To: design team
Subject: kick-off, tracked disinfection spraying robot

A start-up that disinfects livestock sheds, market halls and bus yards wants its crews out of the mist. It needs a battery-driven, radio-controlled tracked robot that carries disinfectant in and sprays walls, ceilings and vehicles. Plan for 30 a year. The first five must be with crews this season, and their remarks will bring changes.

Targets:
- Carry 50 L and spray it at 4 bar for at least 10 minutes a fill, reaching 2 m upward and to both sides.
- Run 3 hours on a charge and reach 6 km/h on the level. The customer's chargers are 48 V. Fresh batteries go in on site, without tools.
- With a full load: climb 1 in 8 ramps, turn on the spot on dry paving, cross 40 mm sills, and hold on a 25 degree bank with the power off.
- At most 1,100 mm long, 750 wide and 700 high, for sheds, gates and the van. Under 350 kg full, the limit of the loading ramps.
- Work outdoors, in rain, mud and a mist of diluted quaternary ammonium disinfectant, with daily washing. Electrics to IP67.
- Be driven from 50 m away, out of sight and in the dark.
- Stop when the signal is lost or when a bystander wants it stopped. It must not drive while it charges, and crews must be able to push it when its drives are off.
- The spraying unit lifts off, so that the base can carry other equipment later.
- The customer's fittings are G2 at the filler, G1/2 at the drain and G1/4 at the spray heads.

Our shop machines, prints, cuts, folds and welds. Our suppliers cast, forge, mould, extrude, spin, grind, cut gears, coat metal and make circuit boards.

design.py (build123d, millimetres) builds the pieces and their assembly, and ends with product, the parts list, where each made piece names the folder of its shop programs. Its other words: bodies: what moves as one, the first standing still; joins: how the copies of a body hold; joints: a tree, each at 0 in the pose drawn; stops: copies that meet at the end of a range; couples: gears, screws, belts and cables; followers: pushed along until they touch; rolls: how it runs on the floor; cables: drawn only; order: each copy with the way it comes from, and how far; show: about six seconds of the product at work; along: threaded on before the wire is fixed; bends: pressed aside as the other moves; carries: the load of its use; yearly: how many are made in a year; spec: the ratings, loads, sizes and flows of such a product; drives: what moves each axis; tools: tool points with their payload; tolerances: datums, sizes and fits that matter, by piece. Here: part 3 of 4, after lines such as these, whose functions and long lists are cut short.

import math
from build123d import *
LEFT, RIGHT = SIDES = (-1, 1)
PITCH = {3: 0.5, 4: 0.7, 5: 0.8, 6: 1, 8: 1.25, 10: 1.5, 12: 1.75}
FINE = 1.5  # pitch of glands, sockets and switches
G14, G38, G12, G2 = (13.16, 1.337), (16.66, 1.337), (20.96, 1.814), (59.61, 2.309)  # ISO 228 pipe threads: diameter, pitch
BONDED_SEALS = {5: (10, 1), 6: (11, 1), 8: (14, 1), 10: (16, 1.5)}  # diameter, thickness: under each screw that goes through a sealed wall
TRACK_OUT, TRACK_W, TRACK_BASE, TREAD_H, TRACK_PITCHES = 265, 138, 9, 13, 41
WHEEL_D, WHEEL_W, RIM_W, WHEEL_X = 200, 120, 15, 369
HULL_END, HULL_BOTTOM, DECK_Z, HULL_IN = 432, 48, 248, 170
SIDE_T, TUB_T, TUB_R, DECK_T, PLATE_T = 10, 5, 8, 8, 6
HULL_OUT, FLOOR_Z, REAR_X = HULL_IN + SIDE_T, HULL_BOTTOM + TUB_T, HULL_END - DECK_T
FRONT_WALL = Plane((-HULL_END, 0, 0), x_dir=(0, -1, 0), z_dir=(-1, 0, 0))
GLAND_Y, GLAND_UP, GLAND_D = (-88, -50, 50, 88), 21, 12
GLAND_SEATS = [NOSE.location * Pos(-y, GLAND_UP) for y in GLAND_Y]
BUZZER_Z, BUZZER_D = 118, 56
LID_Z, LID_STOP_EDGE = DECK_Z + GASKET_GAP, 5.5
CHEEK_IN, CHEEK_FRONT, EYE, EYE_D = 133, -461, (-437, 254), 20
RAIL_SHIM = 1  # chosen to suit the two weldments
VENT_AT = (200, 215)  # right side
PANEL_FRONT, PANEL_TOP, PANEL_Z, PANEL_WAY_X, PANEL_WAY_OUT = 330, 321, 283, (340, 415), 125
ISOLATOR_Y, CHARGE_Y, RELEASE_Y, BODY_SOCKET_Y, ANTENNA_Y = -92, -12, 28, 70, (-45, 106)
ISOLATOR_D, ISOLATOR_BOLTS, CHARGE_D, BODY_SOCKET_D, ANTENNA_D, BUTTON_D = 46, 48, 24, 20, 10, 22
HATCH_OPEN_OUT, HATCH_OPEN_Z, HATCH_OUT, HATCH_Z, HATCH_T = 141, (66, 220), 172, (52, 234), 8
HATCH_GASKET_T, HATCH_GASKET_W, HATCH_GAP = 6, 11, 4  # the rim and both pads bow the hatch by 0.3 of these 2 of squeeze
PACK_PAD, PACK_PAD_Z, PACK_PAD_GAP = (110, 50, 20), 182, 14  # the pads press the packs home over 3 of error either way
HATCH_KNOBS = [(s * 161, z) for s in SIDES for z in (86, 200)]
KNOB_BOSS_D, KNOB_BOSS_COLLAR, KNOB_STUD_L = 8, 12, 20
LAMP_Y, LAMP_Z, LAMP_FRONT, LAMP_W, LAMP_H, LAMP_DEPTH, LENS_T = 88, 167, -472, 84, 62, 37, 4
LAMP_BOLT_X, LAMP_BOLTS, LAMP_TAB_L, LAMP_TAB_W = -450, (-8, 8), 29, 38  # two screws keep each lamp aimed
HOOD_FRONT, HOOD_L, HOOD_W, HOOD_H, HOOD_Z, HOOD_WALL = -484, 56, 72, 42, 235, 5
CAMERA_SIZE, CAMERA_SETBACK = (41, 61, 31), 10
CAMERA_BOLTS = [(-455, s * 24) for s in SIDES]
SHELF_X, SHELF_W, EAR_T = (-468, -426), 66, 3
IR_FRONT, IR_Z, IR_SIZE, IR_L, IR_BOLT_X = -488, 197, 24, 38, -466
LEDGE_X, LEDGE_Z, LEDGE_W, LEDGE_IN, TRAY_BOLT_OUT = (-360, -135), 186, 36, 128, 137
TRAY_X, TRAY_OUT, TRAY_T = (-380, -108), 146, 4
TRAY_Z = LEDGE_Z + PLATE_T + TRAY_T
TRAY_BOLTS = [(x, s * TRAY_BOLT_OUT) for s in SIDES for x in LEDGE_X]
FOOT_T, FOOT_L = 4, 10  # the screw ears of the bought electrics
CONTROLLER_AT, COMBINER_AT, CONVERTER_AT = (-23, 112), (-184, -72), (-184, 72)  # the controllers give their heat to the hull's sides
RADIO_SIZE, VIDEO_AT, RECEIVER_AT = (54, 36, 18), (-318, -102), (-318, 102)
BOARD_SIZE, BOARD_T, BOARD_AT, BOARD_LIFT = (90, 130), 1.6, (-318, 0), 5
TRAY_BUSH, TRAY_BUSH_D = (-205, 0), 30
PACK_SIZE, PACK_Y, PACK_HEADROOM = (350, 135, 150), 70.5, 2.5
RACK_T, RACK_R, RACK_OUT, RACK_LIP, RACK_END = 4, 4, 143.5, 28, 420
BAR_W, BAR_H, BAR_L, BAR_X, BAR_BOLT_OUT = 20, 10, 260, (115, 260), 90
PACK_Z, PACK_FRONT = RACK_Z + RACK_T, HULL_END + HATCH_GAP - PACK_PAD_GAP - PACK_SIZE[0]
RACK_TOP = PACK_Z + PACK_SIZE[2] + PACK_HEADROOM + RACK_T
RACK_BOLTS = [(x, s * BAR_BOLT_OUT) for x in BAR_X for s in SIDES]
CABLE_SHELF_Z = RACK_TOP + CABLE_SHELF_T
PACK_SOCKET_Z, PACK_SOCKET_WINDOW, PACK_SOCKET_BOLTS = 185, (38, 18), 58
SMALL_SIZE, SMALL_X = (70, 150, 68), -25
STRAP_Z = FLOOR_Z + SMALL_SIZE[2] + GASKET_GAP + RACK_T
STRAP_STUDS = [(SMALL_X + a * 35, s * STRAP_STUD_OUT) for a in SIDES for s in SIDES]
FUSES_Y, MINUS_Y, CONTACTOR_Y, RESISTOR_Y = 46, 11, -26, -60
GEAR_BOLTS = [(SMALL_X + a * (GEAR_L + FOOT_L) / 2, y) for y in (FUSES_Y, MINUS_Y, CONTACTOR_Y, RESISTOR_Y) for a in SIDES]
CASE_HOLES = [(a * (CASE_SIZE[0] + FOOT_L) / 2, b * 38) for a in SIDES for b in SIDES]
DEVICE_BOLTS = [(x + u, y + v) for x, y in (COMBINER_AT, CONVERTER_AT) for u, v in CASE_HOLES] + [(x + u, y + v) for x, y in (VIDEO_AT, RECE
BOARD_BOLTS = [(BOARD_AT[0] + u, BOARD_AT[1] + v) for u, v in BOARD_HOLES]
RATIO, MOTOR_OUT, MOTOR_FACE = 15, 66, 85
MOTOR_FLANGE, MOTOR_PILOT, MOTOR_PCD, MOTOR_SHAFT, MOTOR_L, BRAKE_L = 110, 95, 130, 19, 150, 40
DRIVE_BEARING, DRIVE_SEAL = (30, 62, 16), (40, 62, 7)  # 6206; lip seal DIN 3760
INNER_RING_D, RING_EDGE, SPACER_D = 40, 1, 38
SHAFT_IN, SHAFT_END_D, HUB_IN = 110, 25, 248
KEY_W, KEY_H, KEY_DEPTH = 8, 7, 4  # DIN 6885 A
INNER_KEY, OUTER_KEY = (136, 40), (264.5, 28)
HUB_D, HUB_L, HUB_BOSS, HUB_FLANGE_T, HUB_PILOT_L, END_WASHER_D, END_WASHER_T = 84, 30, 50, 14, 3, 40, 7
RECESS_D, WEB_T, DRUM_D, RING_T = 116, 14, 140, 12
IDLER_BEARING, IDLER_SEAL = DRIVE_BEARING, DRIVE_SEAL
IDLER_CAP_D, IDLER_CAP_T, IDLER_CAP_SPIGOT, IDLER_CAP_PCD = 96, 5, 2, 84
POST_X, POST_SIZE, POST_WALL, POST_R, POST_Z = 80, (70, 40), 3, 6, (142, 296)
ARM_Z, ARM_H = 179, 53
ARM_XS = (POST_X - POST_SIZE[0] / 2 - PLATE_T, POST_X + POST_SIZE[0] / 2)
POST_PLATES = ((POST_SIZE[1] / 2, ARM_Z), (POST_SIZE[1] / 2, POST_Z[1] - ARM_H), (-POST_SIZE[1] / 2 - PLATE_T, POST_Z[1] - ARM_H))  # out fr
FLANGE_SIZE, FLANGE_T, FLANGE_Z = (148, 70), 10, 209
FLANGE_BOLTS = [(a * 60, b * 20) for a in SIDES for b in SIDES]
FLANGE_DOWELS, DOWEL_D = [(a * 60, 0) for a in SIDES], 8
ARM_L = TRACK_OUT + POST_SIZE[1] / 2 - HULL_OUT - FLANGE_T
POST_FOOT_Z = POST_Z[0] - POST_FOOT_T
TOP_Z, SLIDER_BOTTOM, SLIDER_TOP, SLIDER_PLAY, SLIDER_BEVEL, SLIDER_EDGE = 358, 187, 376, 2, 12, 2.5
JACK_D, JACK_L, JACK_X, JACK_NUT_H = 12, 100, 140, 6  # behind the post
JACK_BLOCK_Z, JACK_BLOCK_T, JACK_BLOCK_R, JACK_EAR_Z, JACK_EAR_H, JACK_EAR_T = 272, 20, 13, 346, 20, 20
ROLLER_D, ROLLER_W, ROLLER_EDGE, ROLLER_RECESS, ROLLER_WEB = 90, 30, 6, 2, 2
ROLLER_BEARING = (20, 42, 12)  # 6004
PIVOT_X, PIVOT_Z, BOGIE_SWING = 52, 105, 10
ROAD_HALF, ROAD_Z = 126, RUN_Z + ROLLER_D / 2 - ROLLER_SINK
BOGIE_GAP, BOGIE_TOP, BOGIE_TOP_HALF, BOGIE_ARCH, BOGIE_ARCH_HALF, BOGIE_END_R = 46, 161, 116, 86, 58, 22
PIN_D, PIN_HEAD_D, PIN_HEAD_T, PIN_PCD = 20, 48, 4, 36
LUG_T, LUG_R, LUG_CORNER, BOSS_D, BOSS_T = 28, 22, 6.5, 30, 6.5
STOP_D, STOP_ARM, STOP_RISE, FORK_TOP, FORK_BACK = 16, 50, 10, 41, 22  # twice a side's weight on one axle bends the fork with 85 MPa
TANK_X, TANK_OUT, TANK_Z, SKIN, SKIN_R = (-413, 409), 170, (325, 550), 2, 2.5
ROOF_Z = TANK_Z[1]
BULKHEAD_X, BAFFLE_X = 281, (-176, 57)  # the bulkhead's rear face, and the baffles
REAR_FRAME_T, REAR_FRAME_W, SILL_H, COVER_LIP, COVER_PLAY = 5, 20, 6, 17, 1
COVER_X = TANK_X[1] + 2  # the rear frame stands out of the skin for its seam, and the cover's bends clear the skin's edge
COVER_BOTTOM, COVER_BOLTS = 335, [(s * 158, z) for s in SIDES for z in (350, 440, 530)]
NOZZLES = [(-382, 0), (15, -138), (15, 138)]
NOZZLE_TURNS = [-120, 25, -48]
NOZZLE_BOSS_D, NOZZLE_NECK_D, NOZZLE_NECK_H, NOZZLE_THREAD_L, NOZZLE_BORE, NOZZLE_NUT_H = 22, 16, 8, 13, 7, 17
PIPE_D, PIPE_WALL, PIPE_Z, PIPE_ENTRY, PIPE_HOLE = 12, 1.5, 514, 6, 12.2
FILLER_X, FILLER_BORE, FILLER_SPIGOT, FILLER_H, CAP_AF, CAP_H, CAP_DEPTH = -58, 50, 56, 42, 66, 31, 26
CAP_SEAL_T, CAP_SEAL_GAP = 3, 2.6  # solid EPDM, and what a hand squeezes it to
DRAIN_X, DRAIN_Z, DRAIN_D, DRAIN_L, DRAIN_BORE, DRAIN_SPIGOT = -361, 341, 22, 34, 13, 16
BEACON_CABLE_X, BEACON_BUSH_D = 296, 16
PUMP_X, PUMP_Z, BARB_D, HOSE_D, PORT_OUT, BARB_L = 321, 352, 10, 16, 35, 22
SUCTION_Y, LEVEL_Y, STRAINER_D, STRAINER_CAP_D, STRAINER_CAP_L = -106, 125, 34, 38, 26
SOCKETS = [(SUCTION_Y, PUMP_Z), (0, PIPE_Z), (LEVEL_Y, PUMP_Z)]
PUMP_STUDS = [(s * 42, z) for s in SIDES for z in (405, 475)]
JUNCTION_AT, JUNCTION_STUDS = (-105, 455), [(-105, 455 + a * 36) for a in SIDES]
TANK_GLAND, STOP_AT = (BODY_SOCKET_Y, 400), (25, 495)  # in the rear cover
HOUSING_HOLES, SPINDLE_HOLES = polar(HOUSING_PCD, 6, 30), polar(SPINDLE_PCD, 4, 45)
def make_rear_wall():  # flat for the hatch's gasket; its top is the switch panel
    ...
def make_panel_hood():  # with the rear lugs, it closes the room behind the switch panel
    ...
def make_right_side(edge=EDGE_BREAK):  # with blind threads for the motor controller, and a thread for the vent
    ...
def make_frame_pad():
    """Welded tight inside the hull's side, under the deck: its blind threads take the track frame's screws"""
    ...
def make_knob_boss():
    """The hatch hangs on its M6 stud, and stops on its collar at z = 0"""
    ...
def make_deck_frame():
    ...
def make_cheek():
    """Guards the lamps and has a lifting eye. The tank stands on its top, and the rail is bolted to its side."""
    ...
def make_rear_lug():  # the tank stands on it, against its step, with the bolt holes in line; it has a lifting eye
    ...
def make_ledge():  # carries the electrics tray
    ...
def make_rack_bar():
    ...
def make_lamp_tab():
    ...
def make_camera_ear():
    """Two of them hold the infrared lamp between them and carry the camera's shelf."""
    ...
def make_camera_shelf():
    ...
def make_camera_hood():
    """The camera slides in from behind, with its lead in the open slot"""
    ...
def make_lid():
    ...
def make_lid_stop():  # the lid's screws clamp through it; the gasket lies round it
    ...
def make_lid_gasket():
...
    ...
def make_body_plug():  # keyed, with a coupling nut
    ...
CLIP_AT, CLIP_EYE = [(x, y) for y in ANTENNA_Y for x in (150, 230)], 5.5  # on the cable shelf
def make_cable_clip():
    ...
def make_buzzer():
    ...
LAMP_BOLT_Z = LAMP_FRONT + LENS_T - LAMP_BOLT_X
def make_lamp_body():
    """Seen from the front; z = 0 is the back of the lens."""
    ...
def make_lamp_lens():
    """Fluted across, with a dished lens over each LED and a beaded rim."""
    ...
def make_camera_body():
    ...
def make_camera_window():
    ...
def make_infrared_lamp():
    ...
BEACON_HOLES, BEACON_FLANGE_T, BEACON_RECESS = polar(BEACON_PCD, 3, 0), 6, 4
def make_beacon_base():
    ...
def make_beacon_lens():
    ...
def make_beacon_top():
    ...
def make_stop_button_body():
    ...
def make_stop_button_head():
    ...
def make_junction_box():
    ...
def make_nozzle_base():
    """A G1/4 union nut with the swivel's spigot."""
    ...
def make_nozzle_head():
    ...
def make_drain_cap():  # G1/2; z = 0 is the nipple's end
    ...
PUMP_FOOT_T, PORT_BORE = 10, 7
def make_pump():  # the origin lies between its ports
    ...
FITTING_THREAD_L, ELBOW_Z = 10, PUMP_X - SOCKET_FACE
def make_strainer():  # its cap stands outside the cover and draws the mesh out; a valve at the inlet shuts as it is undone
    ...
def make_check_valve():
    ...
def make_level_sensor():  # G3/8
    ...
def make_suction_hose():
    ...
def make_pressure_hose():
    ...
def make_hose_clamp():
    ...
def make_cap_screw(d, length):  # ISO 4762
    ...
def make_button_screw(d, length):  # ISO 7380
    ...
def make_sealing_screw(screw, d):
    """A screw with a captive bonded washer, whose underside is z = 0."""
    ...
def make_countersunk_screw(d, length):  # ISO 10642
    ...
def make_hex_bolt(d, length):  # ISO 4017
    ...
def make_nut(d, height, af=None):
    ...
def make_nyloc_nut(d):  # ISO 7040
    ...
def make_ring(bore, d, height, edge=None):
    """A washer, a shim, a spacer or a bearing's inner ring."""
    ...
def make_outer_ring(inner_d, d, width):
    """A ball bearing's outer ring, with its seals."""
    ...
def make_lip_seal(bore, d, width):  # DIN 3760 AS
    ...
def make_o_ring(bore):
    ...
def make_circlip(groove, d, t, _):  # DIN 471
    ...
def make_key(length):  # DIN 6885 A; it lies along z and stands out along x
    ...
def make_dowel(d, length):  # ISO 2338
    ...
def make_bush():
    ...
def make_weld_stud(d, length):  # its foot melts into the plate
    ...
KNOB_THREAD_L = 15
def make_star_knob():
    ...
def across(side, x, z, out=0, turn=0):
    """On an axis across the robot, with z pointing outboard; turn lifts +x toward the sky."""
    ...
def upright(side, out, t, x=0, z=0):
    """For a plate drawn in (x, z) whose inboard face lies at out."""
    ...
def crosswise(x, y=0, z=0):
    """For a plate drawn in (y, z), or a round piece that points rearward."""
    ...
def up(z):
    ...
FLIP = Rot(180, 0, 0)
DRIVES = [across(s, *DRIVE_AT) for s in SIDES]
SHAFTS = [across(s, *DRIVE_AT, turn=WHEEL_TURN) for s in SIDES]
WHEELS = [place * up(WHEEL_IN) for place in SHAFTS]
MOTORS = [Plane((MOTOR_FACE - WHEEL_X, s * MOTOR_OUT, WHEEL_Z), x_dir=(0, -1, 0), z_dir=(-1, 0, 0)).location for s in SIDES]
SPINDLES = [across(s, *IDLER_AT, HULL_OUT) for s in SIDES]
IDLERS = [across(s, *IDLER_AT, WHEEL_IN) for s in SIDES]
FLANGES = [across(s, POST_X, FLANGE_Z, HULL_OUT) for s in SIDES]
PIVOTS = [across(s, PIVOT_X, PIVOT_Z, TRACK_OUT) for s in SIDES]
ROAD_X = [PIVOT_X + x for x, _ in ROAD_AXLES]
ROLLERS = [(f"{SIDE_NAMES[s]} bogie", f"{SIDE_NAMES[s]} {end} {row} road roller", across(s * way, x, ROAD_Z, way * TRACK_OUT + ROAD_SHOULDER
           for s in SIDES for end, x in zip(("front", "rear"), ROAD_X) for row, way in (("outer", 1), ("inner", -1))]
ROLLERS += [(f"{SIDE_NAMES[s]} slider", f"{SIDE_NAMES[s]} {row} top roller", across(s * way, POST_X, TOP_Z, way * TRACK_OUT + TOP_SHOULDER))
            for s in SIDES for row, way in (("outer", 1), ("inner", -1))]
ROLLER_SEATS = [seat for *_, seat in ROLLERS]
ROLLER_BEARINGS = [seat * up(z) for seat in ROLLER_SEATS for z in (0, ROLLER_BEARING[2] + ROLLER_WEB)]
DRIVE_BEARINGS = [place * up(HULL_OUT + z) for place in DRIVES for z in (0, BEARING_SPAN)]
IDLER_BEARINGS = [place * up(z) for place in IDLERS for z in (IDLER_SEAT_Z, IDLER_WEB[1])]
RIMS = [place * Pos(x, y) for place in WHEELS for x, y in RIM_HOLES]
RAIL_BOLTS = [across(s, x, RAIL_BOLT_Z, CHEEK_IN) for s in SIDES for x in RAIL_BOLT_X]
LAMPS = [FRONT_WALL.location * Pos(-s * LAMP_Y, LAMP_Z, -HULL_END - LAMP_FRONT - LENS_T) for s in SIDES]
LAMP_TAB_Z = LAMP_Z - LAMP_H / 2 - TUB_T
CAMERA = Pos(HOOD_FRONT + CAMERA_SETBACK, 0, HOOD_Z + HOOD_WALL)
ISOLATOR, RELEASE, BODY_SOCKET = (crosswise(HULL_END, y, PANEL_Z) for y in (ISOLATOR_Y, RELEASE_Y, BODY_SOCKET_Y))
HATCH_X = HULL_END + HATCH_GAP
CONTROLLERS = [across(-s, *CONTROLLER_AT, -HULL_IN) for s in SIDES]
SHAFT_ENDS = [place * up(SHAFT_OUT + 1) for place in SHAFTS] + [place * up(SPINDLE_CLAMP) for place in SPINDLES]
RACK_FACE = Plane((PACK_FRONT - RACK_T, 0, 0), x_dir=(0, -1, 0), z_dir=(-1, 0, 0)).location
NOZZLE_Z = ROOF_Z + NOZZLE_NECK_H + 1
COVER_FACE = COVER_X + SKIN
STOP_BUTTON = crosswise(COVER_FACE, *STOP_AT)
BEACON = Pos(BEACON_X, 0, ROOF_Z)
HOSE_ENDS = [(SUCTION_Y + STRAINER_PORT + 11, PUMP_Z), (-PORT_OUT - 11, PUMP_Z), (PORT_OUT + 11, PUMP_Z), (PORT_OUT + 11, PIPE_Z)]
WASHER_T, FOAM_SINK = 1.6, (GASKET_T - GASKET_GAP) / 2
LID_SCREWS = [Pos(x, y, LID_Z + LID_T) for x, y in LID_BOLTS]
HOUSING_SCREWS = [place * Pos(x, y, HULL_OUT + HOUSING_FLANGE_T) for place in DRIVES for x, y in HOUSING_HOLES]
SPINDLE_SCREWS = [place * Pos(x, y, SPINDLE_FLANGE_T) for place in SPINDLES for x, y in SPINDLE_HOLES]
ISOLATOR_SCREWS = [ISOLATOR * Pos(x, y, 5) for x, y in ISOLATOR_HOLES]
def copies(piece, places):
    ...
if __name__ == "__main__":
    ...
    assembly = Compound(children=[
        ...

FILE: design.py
        upright(RIGHT, HULL_IN, SIDE_T) * make_right_side(),  # Right hull side-1
        up(DECK_Z - DECK_T) * make_deck_frame(),  # Deck frame-1
        crosswise(REAR_X) * make_rear_wall(),  # Rear wall-1
        make_panel_hood(),  # Panel hood-1
        *copies(make_frame_pad(), [place * up(-SIDE_T) for place in FLANGES]),  # Frame pad
        *copies(make_knob_boss(), [crosswise(HATCH_X, y, z) for y, z in HATCH_KNOBS]),  # Knob boss
        *copies(make_cheek(), [upright(s, CHEEK_IN, PLATE_T) for s in SIDES]),  # Cheek
        *copies(make_rear_lug(), [upright(s, CHEEK_IN, PLATE_T) for s in SIDES]),  # Rear lug
        *copies(make_ledge(), [Pos(x, s * HULL_IN, LEDGE_Z) * Rot(0, 0, 90 + 90 * s) for s in SIDES for x in LEDGE_X]),  # Ledge
        *copies(make_rack_bar(), [Pos(x, 0, FLOOR_Z) for x in BAR_X]),  # Rack bar
        *copies(make_weld_stud(6, 12), [Pos(x, y, FLOOR_Z) for x, y in STRAP_STUDS]),  # Strap stud
        *copies(make_battery_stop(), [crosswise(SMALL_X + s * (SMALL_SIZE[0] + 1 + TUB_T) / 2 - TUB_T / 2, 0, FLOOR_Z) for s in SIDES]),  # Battery stop
        *copies(make_lamp_tab(), [Pos(-HULL_END, s * LAMP_Y, LAMP_TAB_Z) for s in SIDES]),  # Lamp tab
        *copies(make_camera_ear(), [upright(s, IR_SIZE / 2, EAR_T) for s in SIDES]),  # Camera ear
        up(HOOD_Z - TUB_T) * make_camera_shelf(),  # Camera shelf-1
        up(DECK_Z) * make_lid_stop(),  # Lid stop-1
        up(DECK_Z - FOAM_SINK) * make_lid_gasket(),  # Lid gasket-1
        up(LID_Z) * make_lid(),  # Lid-1
        *copies(make_sealing_screw(make_button_screw(6, 18), 6), LID_SCREWS),  # Lid screw, thread lock
        crosswise(HATCH_X - HATCH_GASKET_T) * make_hatch_gasket(),  # Hatch gasket-1
        *copies(make_pack_pad(), [crosswise(HATCH_X - (PACK_PAD[2] + PACK_PAD_GAP) / 2, s * PACK_Y, PACK_PAD_Z) for s in SIDES]),  # Pack pad
        crosswise(HATCH_X) * make_battery_hatch(),  # Battery hatch-1
        *copies(make_star_knob(), [crosswise(HATCH_X + HATCH_T, y, z) for y, z in HATCH_KNOBS]),  # Star knob

        *copies(make_gearbox_case(), [place * up(MOTOR_OUT) for place in DRIVES]),  # Gearbox case
        *copies(make_gearbox_output(), [place * up(MOTOR_OUT) for place in SHAFTS]),  # Gearbox output
        *copies(make_gearbox_input(), MOTORS),  # Gearbox input
        *copies(make_motor_stator(), MOTORS),  # Motor stator
        *copies(make_motor_rotor(), MOTORS),  # Motor rotor
        *copies(make_cap_screw(8, 20), [place * Pos(x, y, -10) * FLIP for place in MOTORS for x, y in MOTOR_HOLES]),  # Motor screw, thread lock
        *copies(make_brake_body(), [place * up(-MOTOR_L) for place in MOTORS]),  # Brake body
        *copies(make_brake_disc(), [place * up(-MOTOR_L) for place in MOTORS]),  # Brake disc
        *copies(make_cap_screw(5, 40), [place * Pos(x, y, 8 - MOTOR_L - BRAKE_L) * FLIP for place in MOTORS for x, y in BRAKE_HOLES]),  # Brake screw, thread lock
        *copies(make_bearing_housing(), [place * up(HULL_OUT) for place in DRIVES]),  # Bearing housing
        *copies(make_o_ring(HOUSING_O_RING), [place * up(HULL_OUT + O_RING_DEPTH / 2) for place in DRIVES]),  # Housing O ring
        *copies(make_sealing_screw(make_cap_screw(8, 35), 8), HOUSING_SCREWS),  # Housing screw, thread lock
        *copies(make_ring(DRIVE_BEARING[0], INNER_RING_D, DRIVE_BEARING[2], RING_EDGE), DRIVE_BEARINGS),  # Drive bearing inner ring
        *copies(make_outer_ring(INNER_RING_D, *DRIVE_BEARING[1:]), DRIVE_BEARINGS),  # Drive bearing outer ring
        *copies(make_drive_spacer(), [place * up(HULL_OUT + DRIVE_BEARING[2]) for place in SHAFTS]),  # Drive spacer
        *copies(make_lip_seal(*DRIVE_SEAL), [place * up(SHAFT_COLLAR + 2) for place in DRIVES]),  # Drive seal
        *copies(make_drive_shaft(), SHAFTS),  # Drive shaft
        *copies(make_circlip(*DRIVE_CLIP), [place * up(SHAFT_GROOVE[0]) for place in SHAFTS]),  # Drive circlip

        *copies(make_key(INNER_KEY[1]), [place * Pos(SHAFT_END_D / 2 - KEY_DEPTH, 0, INNER_KEY[0]) for place in SHAFTS]),  # Gearbox key
        *copies(make_key(OUTER_KEY[1]), [place * Pos(DRIVE_BEARING[0] / 2 - KEY_DEPTH, 0, OUTER_KEY[0]) for place in SHAFTS]),  # Hub key
        *copies(make_wheel_hub(), [place * up(HUB_IN) for place in SHAFTS]),  # Wheel hub
        *copies(make_end_washer(), SHAFT_ENDS),  # End washer
        *copies(make_countersunk_screw(8, 20), [place * up(END_WASHER_T) for place in SHAFT_ENDS]),  # End screw, thread lock
        *copies(make_drive_wheel(), WHEELS),  # Drive wheel
        *copies(make_wheel_ring(), [place * up(RING_Z) for place in WHEELS]),  # Wheel ring
        *copies(make_drive_sleeve(), [place * up(RIM_W) for place in RIMS]),  # Drive sleeve
        *copies(make_hex_bolt(8, 130), [place * up(RING_Z) * FLIP for place in RIMS]),  # Rim bolt
        *copies(make_ring(8.4, 16, WASHER_T), [place * up(WHEEL_W) for place in RIMS]),  # Rim washer
        *copies(make_nyloc_nut(8), [place * up(WHEEL_W + WASHER_T) for place in RIMS]),  # Rim nut
        *copies(make_cap_screw(8, 25), [place * Pos(x, y, WEB_Z + WEB_T) for place in WHEELS for x, y in HUB_HOLES]),  # Wheel screw, thread lock

        *copies(make_idler_spindle(), SPINDLES),  # Idler spindle
        *copies(make_o_ring(SPINDLE_O_RING), [place * up(O_RING_DEPTH / 2) for place in SPINDLES]),  # Spindle O ring
        *copies(make_sealing_screw(make_cap_screw(10, 25), 10), SPINDLE_SCREWS),  # Spindle screw, thread lock
        *copies(make_idler(), IDLERS),  # Idler
        *copies(make_ring(IDLER_BEARING[0], INNER_RING_D, IDLER_BEARING[2], RING_EDGE), IDLER_BEARINGS),  # Idler bearing inner ring
        *copies(make_outer_ring(INNER_RING_D, *IDLER_BEARING[1:]), IDLER_BEARINGS),  # Idler bearing outer ring
        *copies(make_idler_spacer(), [place * up(IDLER_WEB[0]) for place in IDLERS]),  # Idler spacer
        *copies(make_lip_seal(*IDLER_SEAL), [place * up(IDLER_SEAL[2]) * FLIP for place in IDLERS]),  # Idler seal
        *copies(make_idler_cap(), [place * up(IDLER_FLOOR) for place in IDLERS]),  # Idler cap
        *copies(make_o_ring(CAP_O_RING), [place * up(IDLER_FLOOR + O_RING_DEPTH / 2) for place in IDLERS]),  # Cap O ring
        *copies(make_button_screw(5, 12), [place * Pos(x, y, IDLER_FLOOR + IDLER_CAP_T) for place in IDLERS for x, y in IDLER_CAP_HOLES]),  # Cap screw, thread lock

        *copies(make_frame_flange(), FLANGES),  # Frame flange
        *copies(make_dowel(DOWEL_D, 20), [place * Pos(x, y, -SIDE_T) for place in FLANGES for x, y in FLANGE_DOWELS]),  # Frame dowel
        *copies(make_cap_screw(10, 30), [place * Pos(x, y, FLANGE_T) for place in FLANGES for x, y in FLANGE_BOLTS]),  # Frame screw, thread lock
        *copies(make_frame_arm(), [crosswise(x, s * (HULL_OUT + FLANGE_T + ARM_L / 2), ARM_Z) for s in SIDES for x in ARM_XS]),  # Frame arm
        *copies(make_post(), [Pos(POST_X, s * TRACK_OUT, POST_Z[0]) for s in SIDES]),  # Post
        *copies(make_post_plate(), [upright(s, TRACK_OUT + out, PLATE_T, POST_X, z) for s in SIDES for out, z in POST_PLATES]),  # Post plate
        *copies(make_post_foot(), [Pos(POST_X, s * TRACK_OUT, POST_FOOT_Z) for s in SIDES]),  # Post foot
        *copies(make_jack_block(), [Pos(JACK_X, s * TRACK_OUT, JACK_BLOCK_Z) for s in SIDES]),  # Jack block
        *copies(make_pivot_lug(), [upright(s, TRACK_OUT - LUG_T / 2, LUG_T, PIVOT_X, PIVOT_Z) for s in SIDES]),  # Pivot lug
        *copies(make_bush(), [place * turn * up(LUG_T / 2) for place in PIVOTS for turn in (Rot(), FLIP)]),  # Pivot bush
        *copies(make_slider(), [upright(s, TRACK_OUT, 0, POST_X, TOP_Z) for s in SIDES]),  # Slider
        *copies(make_top_axle(), [across(s, POST_X, TOP_Z, TRACK_OUT) for s in SIDES]),  # Top axle
        *copies(make_jack_ear(), [upright(s, TRACK_OUT - JACK_EAR_T / 2, JACK_EAR_T, JACK_X, JACK_EAR_Z) for s in SIDES]),  # Jack ear
        *copies(make_hex_bolt(JACK_D, JACK_L), [Pos(JACK_X, s * TRACK_OUT, JACK_EAR_Z - JACK_L) * FLIP for s in SIDES]),  # Jack screw
        *copies(make_nut(JACK_D, JACK_NUT_H), [Pos(JACK_X, s * TRACK_OUT, JACK_BLOCK_Z) * FLIP for s in SIDES]),  # Jack lock nut
        *copies(make_outer_bogie_plate(), [upright(s, TRACK_OUT + BOGIE_GAP / 2, PLATE_T, PIVOT_X, PIVOT_Z) for s in SIDES]),  # Outer bogie plate
        *copies(make_inner_bogie_plate(), [upright(s, TRACK_OUT - BOGIE_GAP / 2 - PLATE_T, PLATE_T, PIVOT_X, PIVOT_Z) for s in SIDES]),  # Inner bogie plate
        *copies(make_pivot_boss(), [place * turn * up(BOGIE_GAP / 2 - BOSS_T) for place in PIVOTS for turn in (Rot(), FLIP)]),  # Pivot boss
        *copies(make_stop_bar(), [across(s, PIVOT_X - STOP_ARM, PIVOT_Z + STOP_RISE, TRACK_OUT - PLATE_T / 2) for s in SIDES]),  # Stop bar
        *copies(make_road_axle(), [across(s, x, ROAD_Z, TRACK_OUT) for s in SIDES for x in ROAD_X]),  # Road axle
        *copies(make_pivot_pin(), [place * up(-BOGIE_GAP / 2 - PLATE_T) for place in PIVOTS]),  # Pivot pin
        *copies(make_cap_screw(5, 10), [place * Pos(x, y, -BOGIE_GAP / 2 - PLATE_T - PIN_HEAD_T) * FLIP for place in PIVOTS for x, y in PIN_HOLES]),  # Pin screw, thread lock
        *copies(make_roller(), [seat * up(-ROLLER_RECESS) for seat in ROLLER_SEATS]),  # Roller
        *copies(make_ring(ROLLER_BEARING[0], 27, ROLLER_BEARING[2]), ROLLER_BEARINGS),  # Roller bearing inner ring
        *copies(make_outer_ring(27, *ROLLER_BEARING[1:]), ROLLER_BEARINGS),  # Roller bearing outer ring
        *copies(make_ring(ROLLER_BEARING[0], 28, ROLLER_WEB), [seat * up(ROLLER_BEARING[2]) for seat in ROLLER_SEATS]),  # Roller shim
        *copies(make_circlip(*ROLLER_CLIP), [seat * up(ROLLER_GROOVE + ROLLER_CLIP[3] - ROLLER_CLIP[2]) for seat in ROLLER_SEATS]),  # Roller circlip
        *copies(make_track(), [upright(s, TRACK_OUT, 0) for s in SIDES]),  # Rubber track

        make_battery_rack(),  # Battery rack-1
        upright(RIGHT, -RACK_T / 2, RACK_T, 0, PACK_Z) * make_pack_guide(),  # Pack guide-1
        up(RACK_TOP) * make_cable_shelf(),  # Cable shelf-1
        *copies(make_countersunk_screw(5, 12), [Pos(x, y, PACK_Z - RACK_HEAD_DEPTH) for x, y in RACK_BOLTS]),  # Rack screw, thread lock
        *copies(make_pack_socket(), [RACK_FACE * Pos(-s * PACK_Y, PACK_SOCKET_Z) for s in SIDES]),  # Pack socket
        *copies(make_cable_clip(), [Pos(x, y, CABLE_SHELF_Z) for x, y in CLIP_AT]),  # Cable clip
        *copies(make_cap_screw(4, 8), [RACK_FACE * Pos(-y, z, PACK_SOCKET_FOOT) for y, z in PACK_SOCKET_HOLES]),  # Socket screw, thread lock
        *copies(make_traction_pack(), [Pos(PACK_FRONT, s * PACK_Y, PACK_Z) for s in SIDES]),  # Traction battery
        Pos(SMALL_X, 0, FLOOR_Z) * make_small_battery(),  # Small battery-1
        Pos(SMALL_X, 0, FLOOR_Z + SMALL_SIZE[2] - FOAM_SINK) * make_battery_pad(),  # Battery pad-1
        make_battery_strap(),  # Battery strap-1
        *copies(make_nyloc_nut(6), [Pos(x, y, FLOOR_Z + RACK_T) for x, y in STRAP_STUDS]),  # Strap nut
        Pos(SMALL_X, FUSES_Y, STRAP_Z) * make_fuse_box(),  # Fuse box-1
        Pos(SMALL_X, MINUS_Y, STRAP_Z) * make_minus_bar(),  # Minus bar-1
        Pos(SMALL_X, CONTACTOR_Y, STRAP_Z) * make_contactor(),  # Contactor-1
        Pos(SMALL_X, RESISTOR_Y, STRAP_Z) * make_precharge_resistor(),  # Precharge resistor-1
        *copies(make_cap_screw(4, 8), [Pos(x, y, STRAP_Z + FOOT_T) for x, y in GEAR_BOLTS]),  # Switchgear screw, thread lock
        up(TRAY_Z - TRAY_T) * make_electrics_tray(),  # Electrics tray-1
        *copies(make_button_screw(6, 10), [Pos(x, y, TRAY_Z) for x, y in TRAY_BOLTS]),  # Tray screw, thread lock
        Pos(*TRAY_BUSH, TRAY_Z) * make_cable_bush(TRAY_BUSH_D),  # Cable bush-1
        *copies(make_motor_controller(), CONTROLLERS),  # Motor controller
        *copies(make_cap_screw(4, 8), [place * Pos(x, y, FOOT_T) for place in CONTROLLERS for x, y in CASE_HOLES]),  # Controller screw, thread lock
        Pos(*COMBINER_AT, TRAY_Z) * make_power_module(),  # Pack combiner-1
        Pos(*CONVERTER_AT, TRAY_Z) * make_power_module(),  # Converter-1
        Pos(*VIDEO_AT, TRAY_Z) * make_radio_module(),  # Video transmitter-1
        Pos(*RECEIVER_AT, TRAY_Z) * make_radio_module(),  # Receiver-1
        *copies(make_cap_screw(4, 8), [Pos(x, y, TRAY_Z + FOOT_T) for x, y in DEVICE_BOLTS]),  # Device screw, thread lock
        *copies(make_ring(3.2, 6, BOARD_LIFT), [Pos(x, y, TRAY_Z) for x, y in BOARD_BOLTS]),  # Board spacer
        Pos(*BOARD_AT, TRAY_Z + BOARD_LIFT) * make_control_board(),  # Control board-1
        *copies(make_cap_screw(3, 12), [Pos(x, y, TRAY_Z + BOARD_LIFT + BOARD_T) for x, y in BOARD_BOLTS]),  # Board screw, thread lock
        ISOLATOR * make_isolator_body(),  # Isolator body-1
        ISOLATOR * make_isolator_knob(),  # Isolator knob-1
        *copies(make_sealing_screw(make_button_screw(5, 12), 5), ISOLATOR_SCREWS),  # Isolator screw, thread lock
        crosswise(HULL_END, CHARGE_Y, PANEL_Z) * make_charge_socket(),  # Charge socket-1
        RELEASE * make_release_switch_body(),  # Release switch body-1
        RELEASE * make_release_switch_key(),  # Release switch key-1
        across(RIGHT, *VENT_AT, HULL_OUT) * make_vent(),  # Membrane vent-1
        *copies(make_antenna(), [crosswise(HULL_END, y, PANEL_Z) for y in ANTENNA_Y]),  # Antenna
        BODY_SOCKET * make_body_socket(),  # Body socket-1
        BODY_SOCKET * make_body_plug(),  # Body plug-1

        *copies(make_gland(GLAND_D, 15, 16.7, 22, 6), GLAND_SEATS),  # Nose gland
        FRONT_WALL.location * Pos(0, BUZZER_Z) * make_buzzer(),  # Buzzer-1
        *copies(make_lamp_body(), LAMPS),  # Lamp body
        *copies(make_lamp_lens(), LAMPS),  # Lamp lens
        *copies(make_cap_screw(5, 12), [Pos(LAMP_BOLT_X, s * LAMP_Y + y, LAMP_TAB_Z) * FLIP for s in SIDES for y in LAMP_BOLTS]),  # Lamp screw, thread lock
        Pos(HOOD_FRONT, 0, HOOD_Z) * make_camera_hood(),  # Camera hood-1
        CAMERA * make_camera_body(),  # Camera body-1
        CAMERA * make_camera_window(),  # Camera window-1
        *copies(make_cap_screw(4, 16), [Pos(x, y, HOOD_Z - TUB_T) * FLIP for x, y in CAMERA_BOLTS]),  # Camera screw, thread lock
        Pos(IR_FRONT, 0, IR_Z) * make_infrared_lamp(),  # Infrared lamp-1
        *copies(make_cap_screw(4, 8), [across(s, IR_BOLT_X, IR_Z, IR_SIZE / 2 + EAR_T) for s in SIDES]),  # Infrared screw, thread lock

        make_tank_tub(),  # Tank tub-1
        up(TANK_CEILING) * make_tank_roof(),  # Tank roof-1
        crosswise(TANK_X[0]) * make_tank_front(),  # Tank front-1
        crosswise(BULKHEAD_X - SKIN) * make_bulkhead(),  # Bulkhead-1
        *copies(make_baffle(), [crosswise(x) for x in BAFFLE_X]),  # Baffle
        crosswise(COVER_X - REAR_FRAME_T) * make_rear_frame(),  # Rear frame-1
        *copies(make_tank_rail(), [upright(s, CHEEK_IN + PLATE_T + RAIL_SHIM, PLATE_T) for s in SIDES]),  # Tank rail
        *copies(make_ring(8, 14, RAIL_SHIM), [place * up(PLATE_T) for place in RAIL_BOLTS]),  # Rail shim
        *copies(make_cap_screw(8, 25), [place * up(2 * PLATE_T + RAIL_SHIM + WASHER_T) for place in RAIL_BOLTS]),  # Rail bolt
        *copies(make_ring(8.4, 16, WASHER_T), [place * up(2 * PLATE_T + RAIL_SHIM) for place in RAIL_BOLTS]),  # Rail washer
        *copies(make_nyloc_nut(8), [place * FLIP for place in RAIL_BOLTS]),  # Rail nut
        Pos(FILLER_X, 0, ROOF_Z) * make_filler_neck(),  # Filler neck-1
        Pos(FILLER_X, 0, CAP_Z) * make_filler_cap(),  # Filler cap-1
        Pos(FILLER_X, 0, CAP_Z + CAP_DEPTH - (CAP_SEAL_T + CAP_SEAL_GAP) / 2) * make_cap_seal(),  # Cap seal-1
        across(LEFT, DRAIN_X, DRAIN_Z, TANK_OUT) * make_drain_nipple(),  # Drain nipple-1
        across(LEFT, DRAIN_X, DRAIN_Z, TANK_OUT + DRAIN_L) * make_drain_cap(),  # Drain cap-1
        *copies(make_nozzle_boss(), [Pos(x, y, ROOF_Z) * Rot(0, 0, turn) for (x, y), turn in zip(NOZZLES, (0, 90, -90))]),  # Nozzle boss
        *copies(make_nozzle_base(), [Pos(x, y, NOZZLE_Z) for x, y in NOZZLES]),  # Nozzle base
        *copies(make_nozzle_head(), [Pos(x, y, NOZZLE_Z + NOZZLE_NUT_H) * Rot(0, 0, turn) for (x, y), turn in zip(NOZZLES, NOZZLE_TURNS)]),  # Nozzle head
        Pos(CROSS_X, 0, PIPE_Z) * make_pipe_cross(),  # Pipe cross-1
        crosswise(CROSS_X + CROSS_REACH, 0, PIPE_Z) * make_feed_pipe(),  # Feed pipe-1
        crosswise(NOZZLES[0][0] + BOSS_REACH, 0, PIPE_Z) * make_front_pipe(),  # Front pipe-1
        *copies(make_branch_pipe(), [across(s, CROSS_X, PIPE_Z, CROSS_REACH) for s in SIDES]),  # Branch pipe
        Pos(SOCKET_SEAT, SUCTION_Y, PUMP_Z) * make_dip_pipe(),  # Dip pipe-1
        *copies(make_bulkhead_socket(), [crosswise(SOCKET_FACE, y, z) for y, z in SOCKETS]),  # Bulkhead socket
        crosswise(SOCKET_FACE, *SOCKETS[0]) * make_strainer(),  # Strainer-1
        crosswise(SOCKET_FACE, *SOCKETS[1]) * make_check_valve(),  # Check valve-1
        crosswise(SOCKET_FACE, *SOCKETS[2]) * make_level_sensor(),  # Level sensor-1
        *copies(make_weld_stud(5, 20), [crosswise(BULKHEAD_X, y, z) for y, z in PUMP_STUDS]),  # Pump stud
        Pos(PUMP_X, 0, PUMP_Z) * make_pump(),  # Pump-1
        *copies(make_nyloc_nut(5), [crosswise(BULKHEAD_X + PUMP_FOOT_T, y, z) for y, z in PUMP_STUDS]),  # Pump nut
        across(LEFT, PUMP_X, PUMP_Z, PORT_OUT) * make_suction_hose(),  # Suction hose-1
        Pos(PUMP_X, PORT_OUT, PUMP_Z) * make_pressure_hose(),  # Pressure hose-1
        *copies(make_hose_clamp(), [across(RIGHT, PUMP_X, z, y) for y, z in HOSE_ENDS]),  # Hose clamp
        *copies(make_weld_stud(4, 10), [crosswise(BULKHEAD_X, y, z) for y, z in JUNCTION_STUDS]),  # Junction stud
        crosswise(BULKHEAD_X, *JUNCTION_AT) * Rot(0, 0, 90) * make_junction_box(),  # Junction box-1
        *copies(make_nyloc_nut(4), [crosswise(BULKHEAD_X + FOOT_T, y, z) for y, z in JUNCTION_STUDS]),  # Junction nut
        crosswise(COVER_FACE, *TANK_GLAND) * make_gland(16, 19, 21.2, 25, 9),  # Tank gland-1
        crosswise(COVER_X, *TANK_GLAND) * FLIP * make_nut(16, 4, 22),  # Gland nut-1
        *copies(make_weld_stud(4, 12), [BEACON * Pos(x, y) for x, y in BEACON_HOLES]),  # Beacon stud
        Pos(BEACON_CABLE_X, 0, ROOF_Z) * make_cable_bush(BEACON_BUSH_D),  # Beacon bush-1
        BEACON * make_beacon_base(),  # Beacon base-1
        BEACON * make_beacon_lens(),  # Beacon lens-1
        BEACON * make_beacon_top(),  # Beacon top-1
        *copies(make_nyloc_nut(4), [BEACON * Pos(x, y, BEACON_FLANGE_T) for x, y in BEACON_HOLES]),  # Beacon nut
        Plane((COVER_FACE, 0, 0), x_dir=(0, -1, 0), z_dir=(-1, 0, 0)).location * make_rear_cover(),  # Rear cover-1
        *copies(make_button_screw(5, 10), [crosswise(COVER_FACE, y, z) for y, z in COVER_BOLTS]),  # Cover screw, thread lock
        STOP_BUTTON * make_stop_button_body(),  # Stop button body-1
        STOP_BUTTON * make_stop_button_head(),  # Stop button head-1
        STOP_BUTTON * up(-SKIN) * FLIP * make_nut(BUTTON_D, 6, 27),  # Stop button nut-1
    ])


# The product

UP, DOWN, FORE, AFT = [0, 0, 1], [0, 0, -1], [-1, 0, 0], [1, 0, 0]
STEEL, SPRING, ALUMINIUM, EPDM = "stainless steel 304", "stainless spring steel 301", "aluminium 6061-T6", "rubber EPDM"
BLACK, BRIGHT = "black plastic", "stainless steel"


def share(name, k, count=1):
    """The names of the k-th set of count copies."""
    return [f"{name}-{k * count + i + 1}" for i in range(count)]


def every(name, count):
    return share(name, 0, count)


def made(name, material=STEEL, finish=BRIGHT, **more):
    return {name: {"folder": name.lower().replace(" ", "_"), "material": material, "finish": finish, **more}}


def bought(name, what, finish=BRIGHT, **more):
    return {name: {"bought": what, "finish": finish, **more}}


def stainless(name, what, **more):
    return bought(name, what, material=STEEL, **more)


def thread(male, d, pitch, start, end):
    return {"male": male, "d": d, "pitch": pitch, "from": list(start), "to": list(end)}


def stem(d, length, pitch=FINE):
    return [thread(True, d, pitch, (0, 0, 0), (0, 0, -length))]


GEARBOX = f"right-angle bevel planetary gearbox {RATIO}:1, hollow output 25, 120 N m"
MOTOR = "brushless DC motor 48 V 1000 W 3000 rpm 3.2 N m, 9.6 peak, 110 flange, with Hall sensors and thermistor"
BRAKE = "spring-applied brake 12 V 12 W 6 N m"
LAMP, CAMERA_UNIT = "LED work lamp 12 V 15 W IP67", "night-vision camera 12 V 2 W IP67"
BEACON_UNIT, NOZZLE = "amber LED beacon 12 V 5 W IP67 with base gasket", "four-outlet brass spray nozzle G1/4 with seal and friction swivel, 1.3 L/min at 4 bar"
STOP, ISOLATOR_UNIT = "emergency stop button 22 mm IP67 with potted leads, latching, two NC 10 A", "two-pole battery isolator switch 60 V 200 A IP67 with detent and gasket"
RELEASE_UNIT = "key switch 22 mm IP67 with seal and detent, three changeover contacts 6 A"
CONNECTOR, DRIVE_BEARING_UNIT = "keyed circular connector 8 poles 10 A IP68", "ball bearing 6206-2RS 30x62x16"
ROLLER_BEARING_UNIT = "stainless ball bearing 6004-2RS C3 20x42x12"

PIECES = {}

for piece in [
    *map(made, ["Hull tub", "Left hull side", "Right hull side", "Deck frame", "Rear wall", "Panel hood", "Cheek", "Rear lug", "Ledge", "Rack bar", "Lamp tab",
                "Camera ear", "Camera shelf", "Frame pad", "Lid stop", "Battery hatch", "Battery stop", "Battery rack", "Pack guide", "Cable shelf", "Battery strap",
                "Bearing housing", "Drive spacer", "Wheel hub", "End washer", "Drive sleeve", "Idler spacer", "Frame flange", "Frame arm", "Post", "Post plate",
                "Post foot", "Jack block", "Jack ear", "Pivot lug", "Slider", "Top axle", "Outer bogie plate", "Inner bogie plate", "Pivot boss", "Stop bar",
                "Road axle", "Pivot pin", "Tank tub", "Tank roof", "Tank front", "Bulkhead", "Baffle", "Rear frame",
                "Tank rail", "Rear cover", "Pipe cross", "Feed pipe", "Front pipe", "Branch pipe", "Dip pipe"]),
    *[made(name, "stainless steel 420") for name in ("Drive shaft", "Idler spindle")],
    *[made(name, ALUMINIUM, "aluminium") for name in ("Drive wheel", "Wheel ring", "Idler", "Idler cap", "Electrics tray")],
    *[made(name, "foam", "black rubber") for name in ("Lid gasket", "Hatch gasket", "Pack pad", "Battery pad")],  # closed-cell EPDM
    made("Cap seal", EPDM, "black rubber"),
    made("Lid", finish="black paint"),
    made("Roller", "acetal (POM)", "#f1ead6 plastic"),
    made("Camera hood", "PA12", BLACK),
    made("Control board", "FR4", "green"),
    made("Knob boss", threads=[thread(True, 6, PITCH[6], (0, 0, KNOB_STUD_L), (0, 0, HATCH_T / 2))]),
    made("Filler neck", threads=[thread(True, *G2, (0, 0, FILLER_H), (0, 0, FILLER_SHOULDER + relief_width(G2)))]),
    made("Filler cap", threads=[thread(False, *G2, (0, 0, 0), (0, 0, CAP_DEPTH - CAP_RELIEF))]),
    made("Drain nipple", threads=[thread(True, *G12, (0, 0, DRAIN_L), (0, 0, DRAIN_SHOULDER + relief_width(G12)))]),
    made("Nozzle boss", threads=[thread(True, *G14, (0, 0, NOZZLE_BOSS_TOP), (0, 0, NOZZLE_NECK_H + relief_width(G14)))]),
    made("Bulkhead socket", threads=[thread(False, *G38, (0, 0, 0), (0, 0, -SOCKET_TAP))]),

    bought("Rubber track", f"endless rubber track belt {TRACK_W} x 54 x {TRACK_PITCHES}, carbon cords, a stiff cross rod at each pitch, two rows of drive lugs", "black rubber", material="rubber CR", grams=6500),
    bought("Gearbox case", GEARBOX, "aluminium", material="aluminium A380", grams=3600,
           threads=[thread(False, 8, PITCH[8], (x, y, GEARBOX_FACE), (x, y, GEARBOX_FACE - 12)) for x, y in HOUSING_HOLES]
           + [thread(False, 8, PITCH[8], (MOTOR_FACE, y, z), (MOTOR_FACE - 12, y, z)) for y, z in MOTOR_HOLES]),
    bought("Gearbox output", GEARBOX, "steel", grams=900),
    bought("Gearbox input", GEARBOX, "steel", grams=350),
    bought("Motor stator", MOTOR, "black paint", material=ALUMINIUM, grams=4300,
           threads=[thread(False, 5, PITCH[5], (x, y, -MOTOR_L), (x, y, 12 - MOTOR_L)) for x, y in BRAKE_HOLES]),
    bought("Motor rotor", MOTOR, "steel", grams=1600),
    bought("Brake body", BRAKE, "zinc steel", grams=900),
    bought("Brake disc", BRAKE, "steel", grams=120),
    *[bought(f"{place} bearing {name} ring", DRIVE_BEARING_UNIT, "steel", grams=grams) for place in ("Drive", "Idler") for name, grams in (("inner", 70), ("outer", 130))],
    bought("Roller bearing inner ring", ROLLER_BEARING_UNIT, material="stainless steel 420"),
    bought("Roller bearing outer ring", ROLLER_BEARING_UNIT, "#2a2724 paint", material="stainless steel 420"),
    *[bought(name, "double-lip shaft seal DIN 3760 40x62x7", "black rubber", material="rubber NBR", grams=19) for name in ("Drive seal", "Idler seal")],
    *[bought(f"{name} O ring", f"ORING {bore}x{O_RING_CORD}", "black rubber", material=rubber)
      for name, bore, rubber in (("Housing", HOUSING_O_RING, EPDM), ("Spindle", SPINDLE_O_RING, EPDM), ("Cap", CAP_O_RING, "rubber NBR"))],
    bought("Pivot bush", "flanged graphite-plugged bronze bush 20x24x15, flange 30x2, 50 MPa", "bronze", material="phosphor bronze"),
    bought("Drive circlip", "external retaining clip DIN 471 30x1.5", material=SPRING),
    bought("Roller circlip", "external retaining clip DIN 471 20x1.2", material=SPRING),
    stainless("Gearbox key", "parallel key DIN 6885 A 8x7x40"),
    stainless("Hub key", "parallel key DIN 6885 A 8x7x28"),
    stainless("Rail shim", "shim ring DIN 988 8x14x1"),
    stainless("Roller shim", "supporting ring DIN 988 20x28x2"),
    stainless("Frame dowel", "ISO2338 8x20"),
    *[stainless(f"{name} screw, thread lock", f"sealing screw M{d}x{length}, {head} head with hexagon socket and captive bonded washer", finish=finish,
                threads=stem(d, length - BONDED_SEALS[d][1], PITCH[d]))
      for name, head, d, length, finish in (("Lid", "button", 6, 18, "blackened steel"), ("Housing", "cap", 8, 35, BRIGHT), ("Spindle", "cap", 10, 25, BRIGHT),
                                            ("Isolator", "button", 5, 12, BRIGHT))],
    *[stainless(name, what) for name, what in {
        "Motor screw, thread lock": "ISO4762 M8x20", "Brake screw, thread lock": "ISO4762 M5x40",
        "End screw, thread lock": "ISO10642 M8x20", "Rim bolt": "ISO4017 M8x130", "Rim washer": "ISO7089 M8", "Rim nut": "ISO7040 M8",
        "Wheel screw, thread lock": "ISO4762 M8x25", "Cover screw, thread lock": "ISO7380 M5x10",
        "Cap screw, thread lock": "ISO7380 M5x12", "Frame screw, thread lock": "ISO4762 M10x30", "Jack screw": "ISO4017 M12x100", "Jack lock nut": "ISO4035 M12",
        "Pin screw, thread lock": "ISO4762 M5x10", "Rack screw, thread lock": "ISO10642 M5x12", "Socket screw, thread lock": "ISO4762 M4x8", "Strap nut": "ISO7040 M6",
        "Switchgear screw, thread lock": "ISO4762 M4x8", "Tray screw, thread lock": "ISO7380 M6x10", "Device screw, thread lock": "ISO4762 M4x8",
        "Board screw, thread lock": "ISO4762 M3x12", "Lamp screw, thread lock": "ISO4762 M5x12",
        "Camera screw, thread lock": "ISO4762 M4x16", "Infrared screw, thread lock": "ISO4762 M4x8", "Rail bolt": "ISO4762 M8x25", "Rail washer": "ISO7089 M8",
        "Rail nut": "ISO7040 M8", "Pump nut": "ISO7040 M5", "Junction nut": "ISO10511 M4", "Beacon nut": "ISO10511 M4", "Controller screw, thread lock": "ISO4762 M4x8"}.items()],
    *[stainless(name, f"capacitor-discharge weld stud M{d}x{length}, without flange", threads=[thread(True, d, PITCH[d], (0, 0, length), (0, 0, 0))])
      for name, d, length in (("Strap stud", 6, 12), ("Pump stud", 5, 20), ("Junction stud", 4, 10), ("Beacon stud", 4, 12))],
    bought("Star knob", "star knob DIN 6336 M6, stainless insert with locking patch", BLACK, grams=15, threads=[thread(False, 6, PITCH[6], (0, 0, 0), (0, 0, KNOB_THREAD_L))]),
    *[bought(name, f"nylon cable bush {d}", BLACK, material="PA6") for name, d in (("Cable bush", TRAY_BUSH_D), ("Beacon bush", BEACON_BUSH_D))],
    bought("Cable clip", "self-adhesive cable clip 16x16 for 3 mm", BLACK, material="PA6"),
    stainless("Board spacer", "spacer sleeve 3.2x6x5"),

    bought("Traction battery", "lithium-ion pack 48 V 47.5 Ah in a hard case, with protection board, thermistor, guide pin and keyed plug", "#1f3f7a plastic", grams=13000),
    bought("Small battery", "lithium-ion pack 12.6 V 21 Ah with protection board and thermistor", "#1f3f7a plastic", grams=1200),
    bought("Pack socket", "keyed floating blind-mate battery socket 2 poles 120 A", "grey plastic", grams=60),
    bought("Pack combiner", "two-way battery combiner 60 V 2 x 80 A, with a MOSFET switch and a 60 A fuse in each way, and a fused 10 A charge input", "aluminium", grams=520),
    bought("Converter", "DC-DC charger 48 V to 12.6 V 15 A, current limited, with battery temperature cut-out", "aluminium", grams=480),
    bought("Fuse box", "fuse box 58 V: two 40 A fuses, 7.5 A and 1 A at 48 V, and 20 A at 12 V", BLACK, grams=180),
    bought("Minus bar", "covered bus bar 150 A", BLACK, grams=90),
    bought("Contactor", "sealed DC contactor 60 V 200 A, coil 12 V 6 W", BLACK, grams=430),
    bought("Precharge resistor", "aluminium-housed resistor 220 ohm 50 W", "aluminium", grams=50),
    bought("Motor controller", "brushless motor controller 48 V 40 A, 80 A peak, cooled by its base, Hall and RC pulse inputs, status output", "aluminium", grams=650),
    bought("Video transmitter", "video transmitter 5.8 GHz 12 V 3 W with external antenna port", "aluminium", grams=45),
    bought("Receiver", "radio control receiver 2.4 GHz 5 V, 8 channels, fail-safe, with external antenna port", BLACK, grams=25),
    bought("Antenna", "hinged whip antenna 2.4 / 5.8 GHz IP67, M10 stem", BLACK, grams=45, threads=stem(ANTENNA_D, ANTENNA_DEPTH)),
    bought("Isolator body", ISOLATOR_UNIT, BLACK, grams=200),
    bought("Isolator knob", ISOLATOR_UNIT, "red plastic", grams=20),
    bought("Charge socket", "charge socket 2 poles 10 A IP68 with an NC contact 6 A that the plug opens, cap and seal, M24", BLACK, grams=40, threads=stem(CHARGE_D, CHARGE_DEPTH)),
    bought("Release switch body", RELEASE_UNIT, BLACK, grams=55, threads=stem(BUTTON_D, 14)),
    bought("Release switch key", RELEASE_UNIT, "nickel", grams=15),
    bought("Membrane vent", "pressure equalising membrane vent M12 IP68", BLACK, grams=5, threads=stem(GLAND_D, 9)),
    bought("Body socket", CONNECTOR, BLACK, grams=20, threads=stem(BODY_SOCKET_D, 12)),
    bought("Body plug", CONNECTOR, BLACK, grams=30),
    bought("Nose gland", "GLAND M12", "nickel"),
    bought("Tank gland", "GLAND M16", "nickel"),
    bought("Gland nut", "gland lock nut M16x1.5", "nickel", threads=[thread(False, 16, FINE, (0, 0, 0), (0, 0, 4))]),
    bought("Buzzer", "piezo buzzer 12 V 0.5 W IP67, M12 stem with seal", "#6b5f58 plastic", grams=30, threads=stem(GLAND_D, 9)),
    bought("Lamp body", LAMP, "black paint", material="aluminium A380", grams=220,
           threads=[thread(False, 5, PITCH[5], (x, -LAMP_H / 2, LAMP_BOLT_Z), (x, 10 - LAMP_H / 2, LAMP_BOLT_Z)) for x in LAMP_BOLTS]),
    bought("Lamp lens", LAMP, "#e9ebe6 plastic", material="PC", grams=20),
    bought("Camera body", CAMERA_UNIT, "black paint", material=ALUMINIUM, grams=110,
           threads=[thread(False, 4, PITCH[4], (x - HOOD_FRONT - CAMERA_SETBACK, y, 0), (x - HOOD_FRONT - CAMERA_SETBACK, y, 8)) for x, y in CAMERA_BOLTS]),
    bought("Camera window", CAMERA_UNIT, "#7d8794 plastic", material="glass", grams=8),
    bought("Infrared lamp", "infrared LED lamp 850 nm 12 V 2 W IP67", "aluminium", material=ALUMINIUM, grams=45,
           threads=[thread(False, 4, PITCH[4], (IR_BOLT_X - IR_FRONT, s * IR_SIZE / 2, 0), (IR_BOLT_X - IR_FRONT, s * (IR_SIZE / 2 - 8), 0)) for s in SIDES]),
    bought("Beacon base", BEACON_UNIT, BLACK, material="ASA", grams=110),
    bought("Beacon lens", BEACON_UNIT, "#ff7410 plastic", material="PC", grams=25),
    bought("Beacon top", BEACON_UNIT, BLACK, material="ASA", grams=25),
    bought("Stop button body", STOP, "yellow plastic", grams=45, threads=stem(BUTTON_D, 14)),
    bought("Stop button head", STOP, "red plastic", grams=10),
    bought("Stop button nut", "panel nut M22x1.5", BLACK, grams=4, threads=[thread(False, BUTTON_D, FINE, (0, 0, 0), (0, 0, 6))]),
    bought("Junction box", "junction box IP67 with terminals 10 A", "grey plastic", grams=70),

    bought("Nozzle base", NOZZLE, "brass", material="brass CW617N", threads=[thread(False, *G14, (0, 0, 0), (0, 0, NOZZLE_THREAD_L - 1))]),
    bought("Nozzle head", NOZZLE, "brass", material="brass CW617N"),
    bought("Drain cap", "screw cap G1/2 with EPDM seal", BLACK, material="PP", threads=[thread(False, *G12, (0, 0, -14), (0, 0, 0))]),
    bought("Pump", "diaphragm pump 12 V 80 W IP67, 4 L/min at 4 bar and 6 L/min open, with pressure switch at 8 bar, thermal cut-out and rubber feet", BLACK, material="PP", grams=950),
    bought("Strainer", "suction strainer 80 mesh with screw cap and self-closing valve, G3/8 swivel nut with seal, barb 10", "grey plastic", material="PP", threads=stem(G38[0], FITTING_THREAD_L, G38[1])),
    bought("Check valve", "check valve, G3/8 swivel nut with seal, barb 10", "grey plastic", material="PP", threads=stem(G38[0], FITTING_THREAD_L, G38[1])),
    bought("Level sensor", "optical level sensor 5 V IP67, G3/8 with seal", BLACK, material="PP", threads=stem(G38[0], FITTING_THREAD_L, G38[1])),
    *[bought(name, "braided EPDM hose 9.5x16, 15 bar", "black rubber", material=EPDM, flexible=True) for name in ("Suction hose", "Pressure hose")],
    stainless("Hose clamp", "ear hose clip 15-18", flexible=True),
]:
    PIECES.update(piece)

BODIES, JOINTS, JOINS, COUPLES, STOPS, FOLLOWERS, BENDS, MOTOR_DRIVES = {"frame": []}, [], [], [], [], [], [], []


def join(kind, first, others):
    JOINS.extend([other, first, kind] for other in others)


def joint(name, kind, on, at, axis, members, **more):
    """A body and the joint of the same name that it moves on."""
    BODIES[name] = members
    JOINTS.append({"name": name, "type": kind, "on": on, "moves": name, "at": list(at), "axis": axis, **more})


def put(names, way=None, travel=40, **more):
    return {"put": [names] if isinstance(names, str) else names, **({"from": way, "travel": travel} if way else {}), **more}


def group(name, steps, way=None, travel=40, **more):
    return [{"group": name, "steps": steps}, put("@" + name, way, travel, **more)]


def bearing(name, k):
    return [f"{name} bearing inner ring-{k + 1}", f"{name} bearing outer ring-{k + 1}"]


def jack_turns(*travels):
    return [mm / PITCH[JACK_D] * 360 for mm in travels]


def roller_steps(k):
    way = [round(v) for v in ROLLER_SEATS[k].z_axis.direction]
    inside = [put(f"Roller-{k + 1}"), put(bearing("Roller", 2 * k), [-v for v in way], 20), put(f"Roller shim-{k + 1}", way, 20),
              put(bearing("Roller", 2 * k + 1), way, 20)]
    return [*group(ROLLERS[k][1], inside, way, 40), put(f"Roller circlip-{k + 1}", way, 10)]


# The hull is TIG welded, tight all round, and the seams under the lid's gasket are dressed flush; the studs are welded by capacitor discharge.
# Over the frame pads and past their ends, the seam between deck and side is welded right through.
join("weld", "Hull tub-1", ["Left hull side-1", "Right hull side-1", "Deck frame-1", "Rear wall-1", *every("Cheek", 2), *every("Rack bar", 2), *every("Battery stop", 2),
                            *every("Strap stud", 4), *every("Lamp tab", 2), *every("Camera ear", 2)])
join("weld", "Deck frame-1", ["Left hull side-1", "Right hull side-1", "Panel hood-1", *every("Rear lug", 2), *every("Frame pad", 2)])
join("weld", "Rear wall-1", ["Left hull side-1", "Right hull side-1", "Deck frame-1", "Panel hood-1", *every("Rear lug", 2), *every("Knob boss", 4)])
join("weld", "Panel hood-1", every("Rear lug", 2))
join("weld", "Camera shelf-1", every("Camera ear", 2))
ORDER = [put("Hull tub-1"), put("Left hull side-1", [0, -1, 0]), put("Right hull side-1", [0, 1, 0]),
         put(every("Rack bar", 2) + every("Battery stop", 2) + every("Strap stud", 4), UP, 220), put(every("Ledge", 4) + every("Frame pad", 2), UP, 80),
         put("Deck frame-1", UP), *group("stern", [put("Rear wall-1"), put(every("Knob boss", 4), AFT, 15)], AFT), put("Panel hood-1", UP, 80), put(every("Rear lug", 2), UP, 90),
         put(every("Cheek", 2) + every("Lamp tab", 2) + every("Camera ear", 2), FORE), put("Camera shelf-1", UP)]
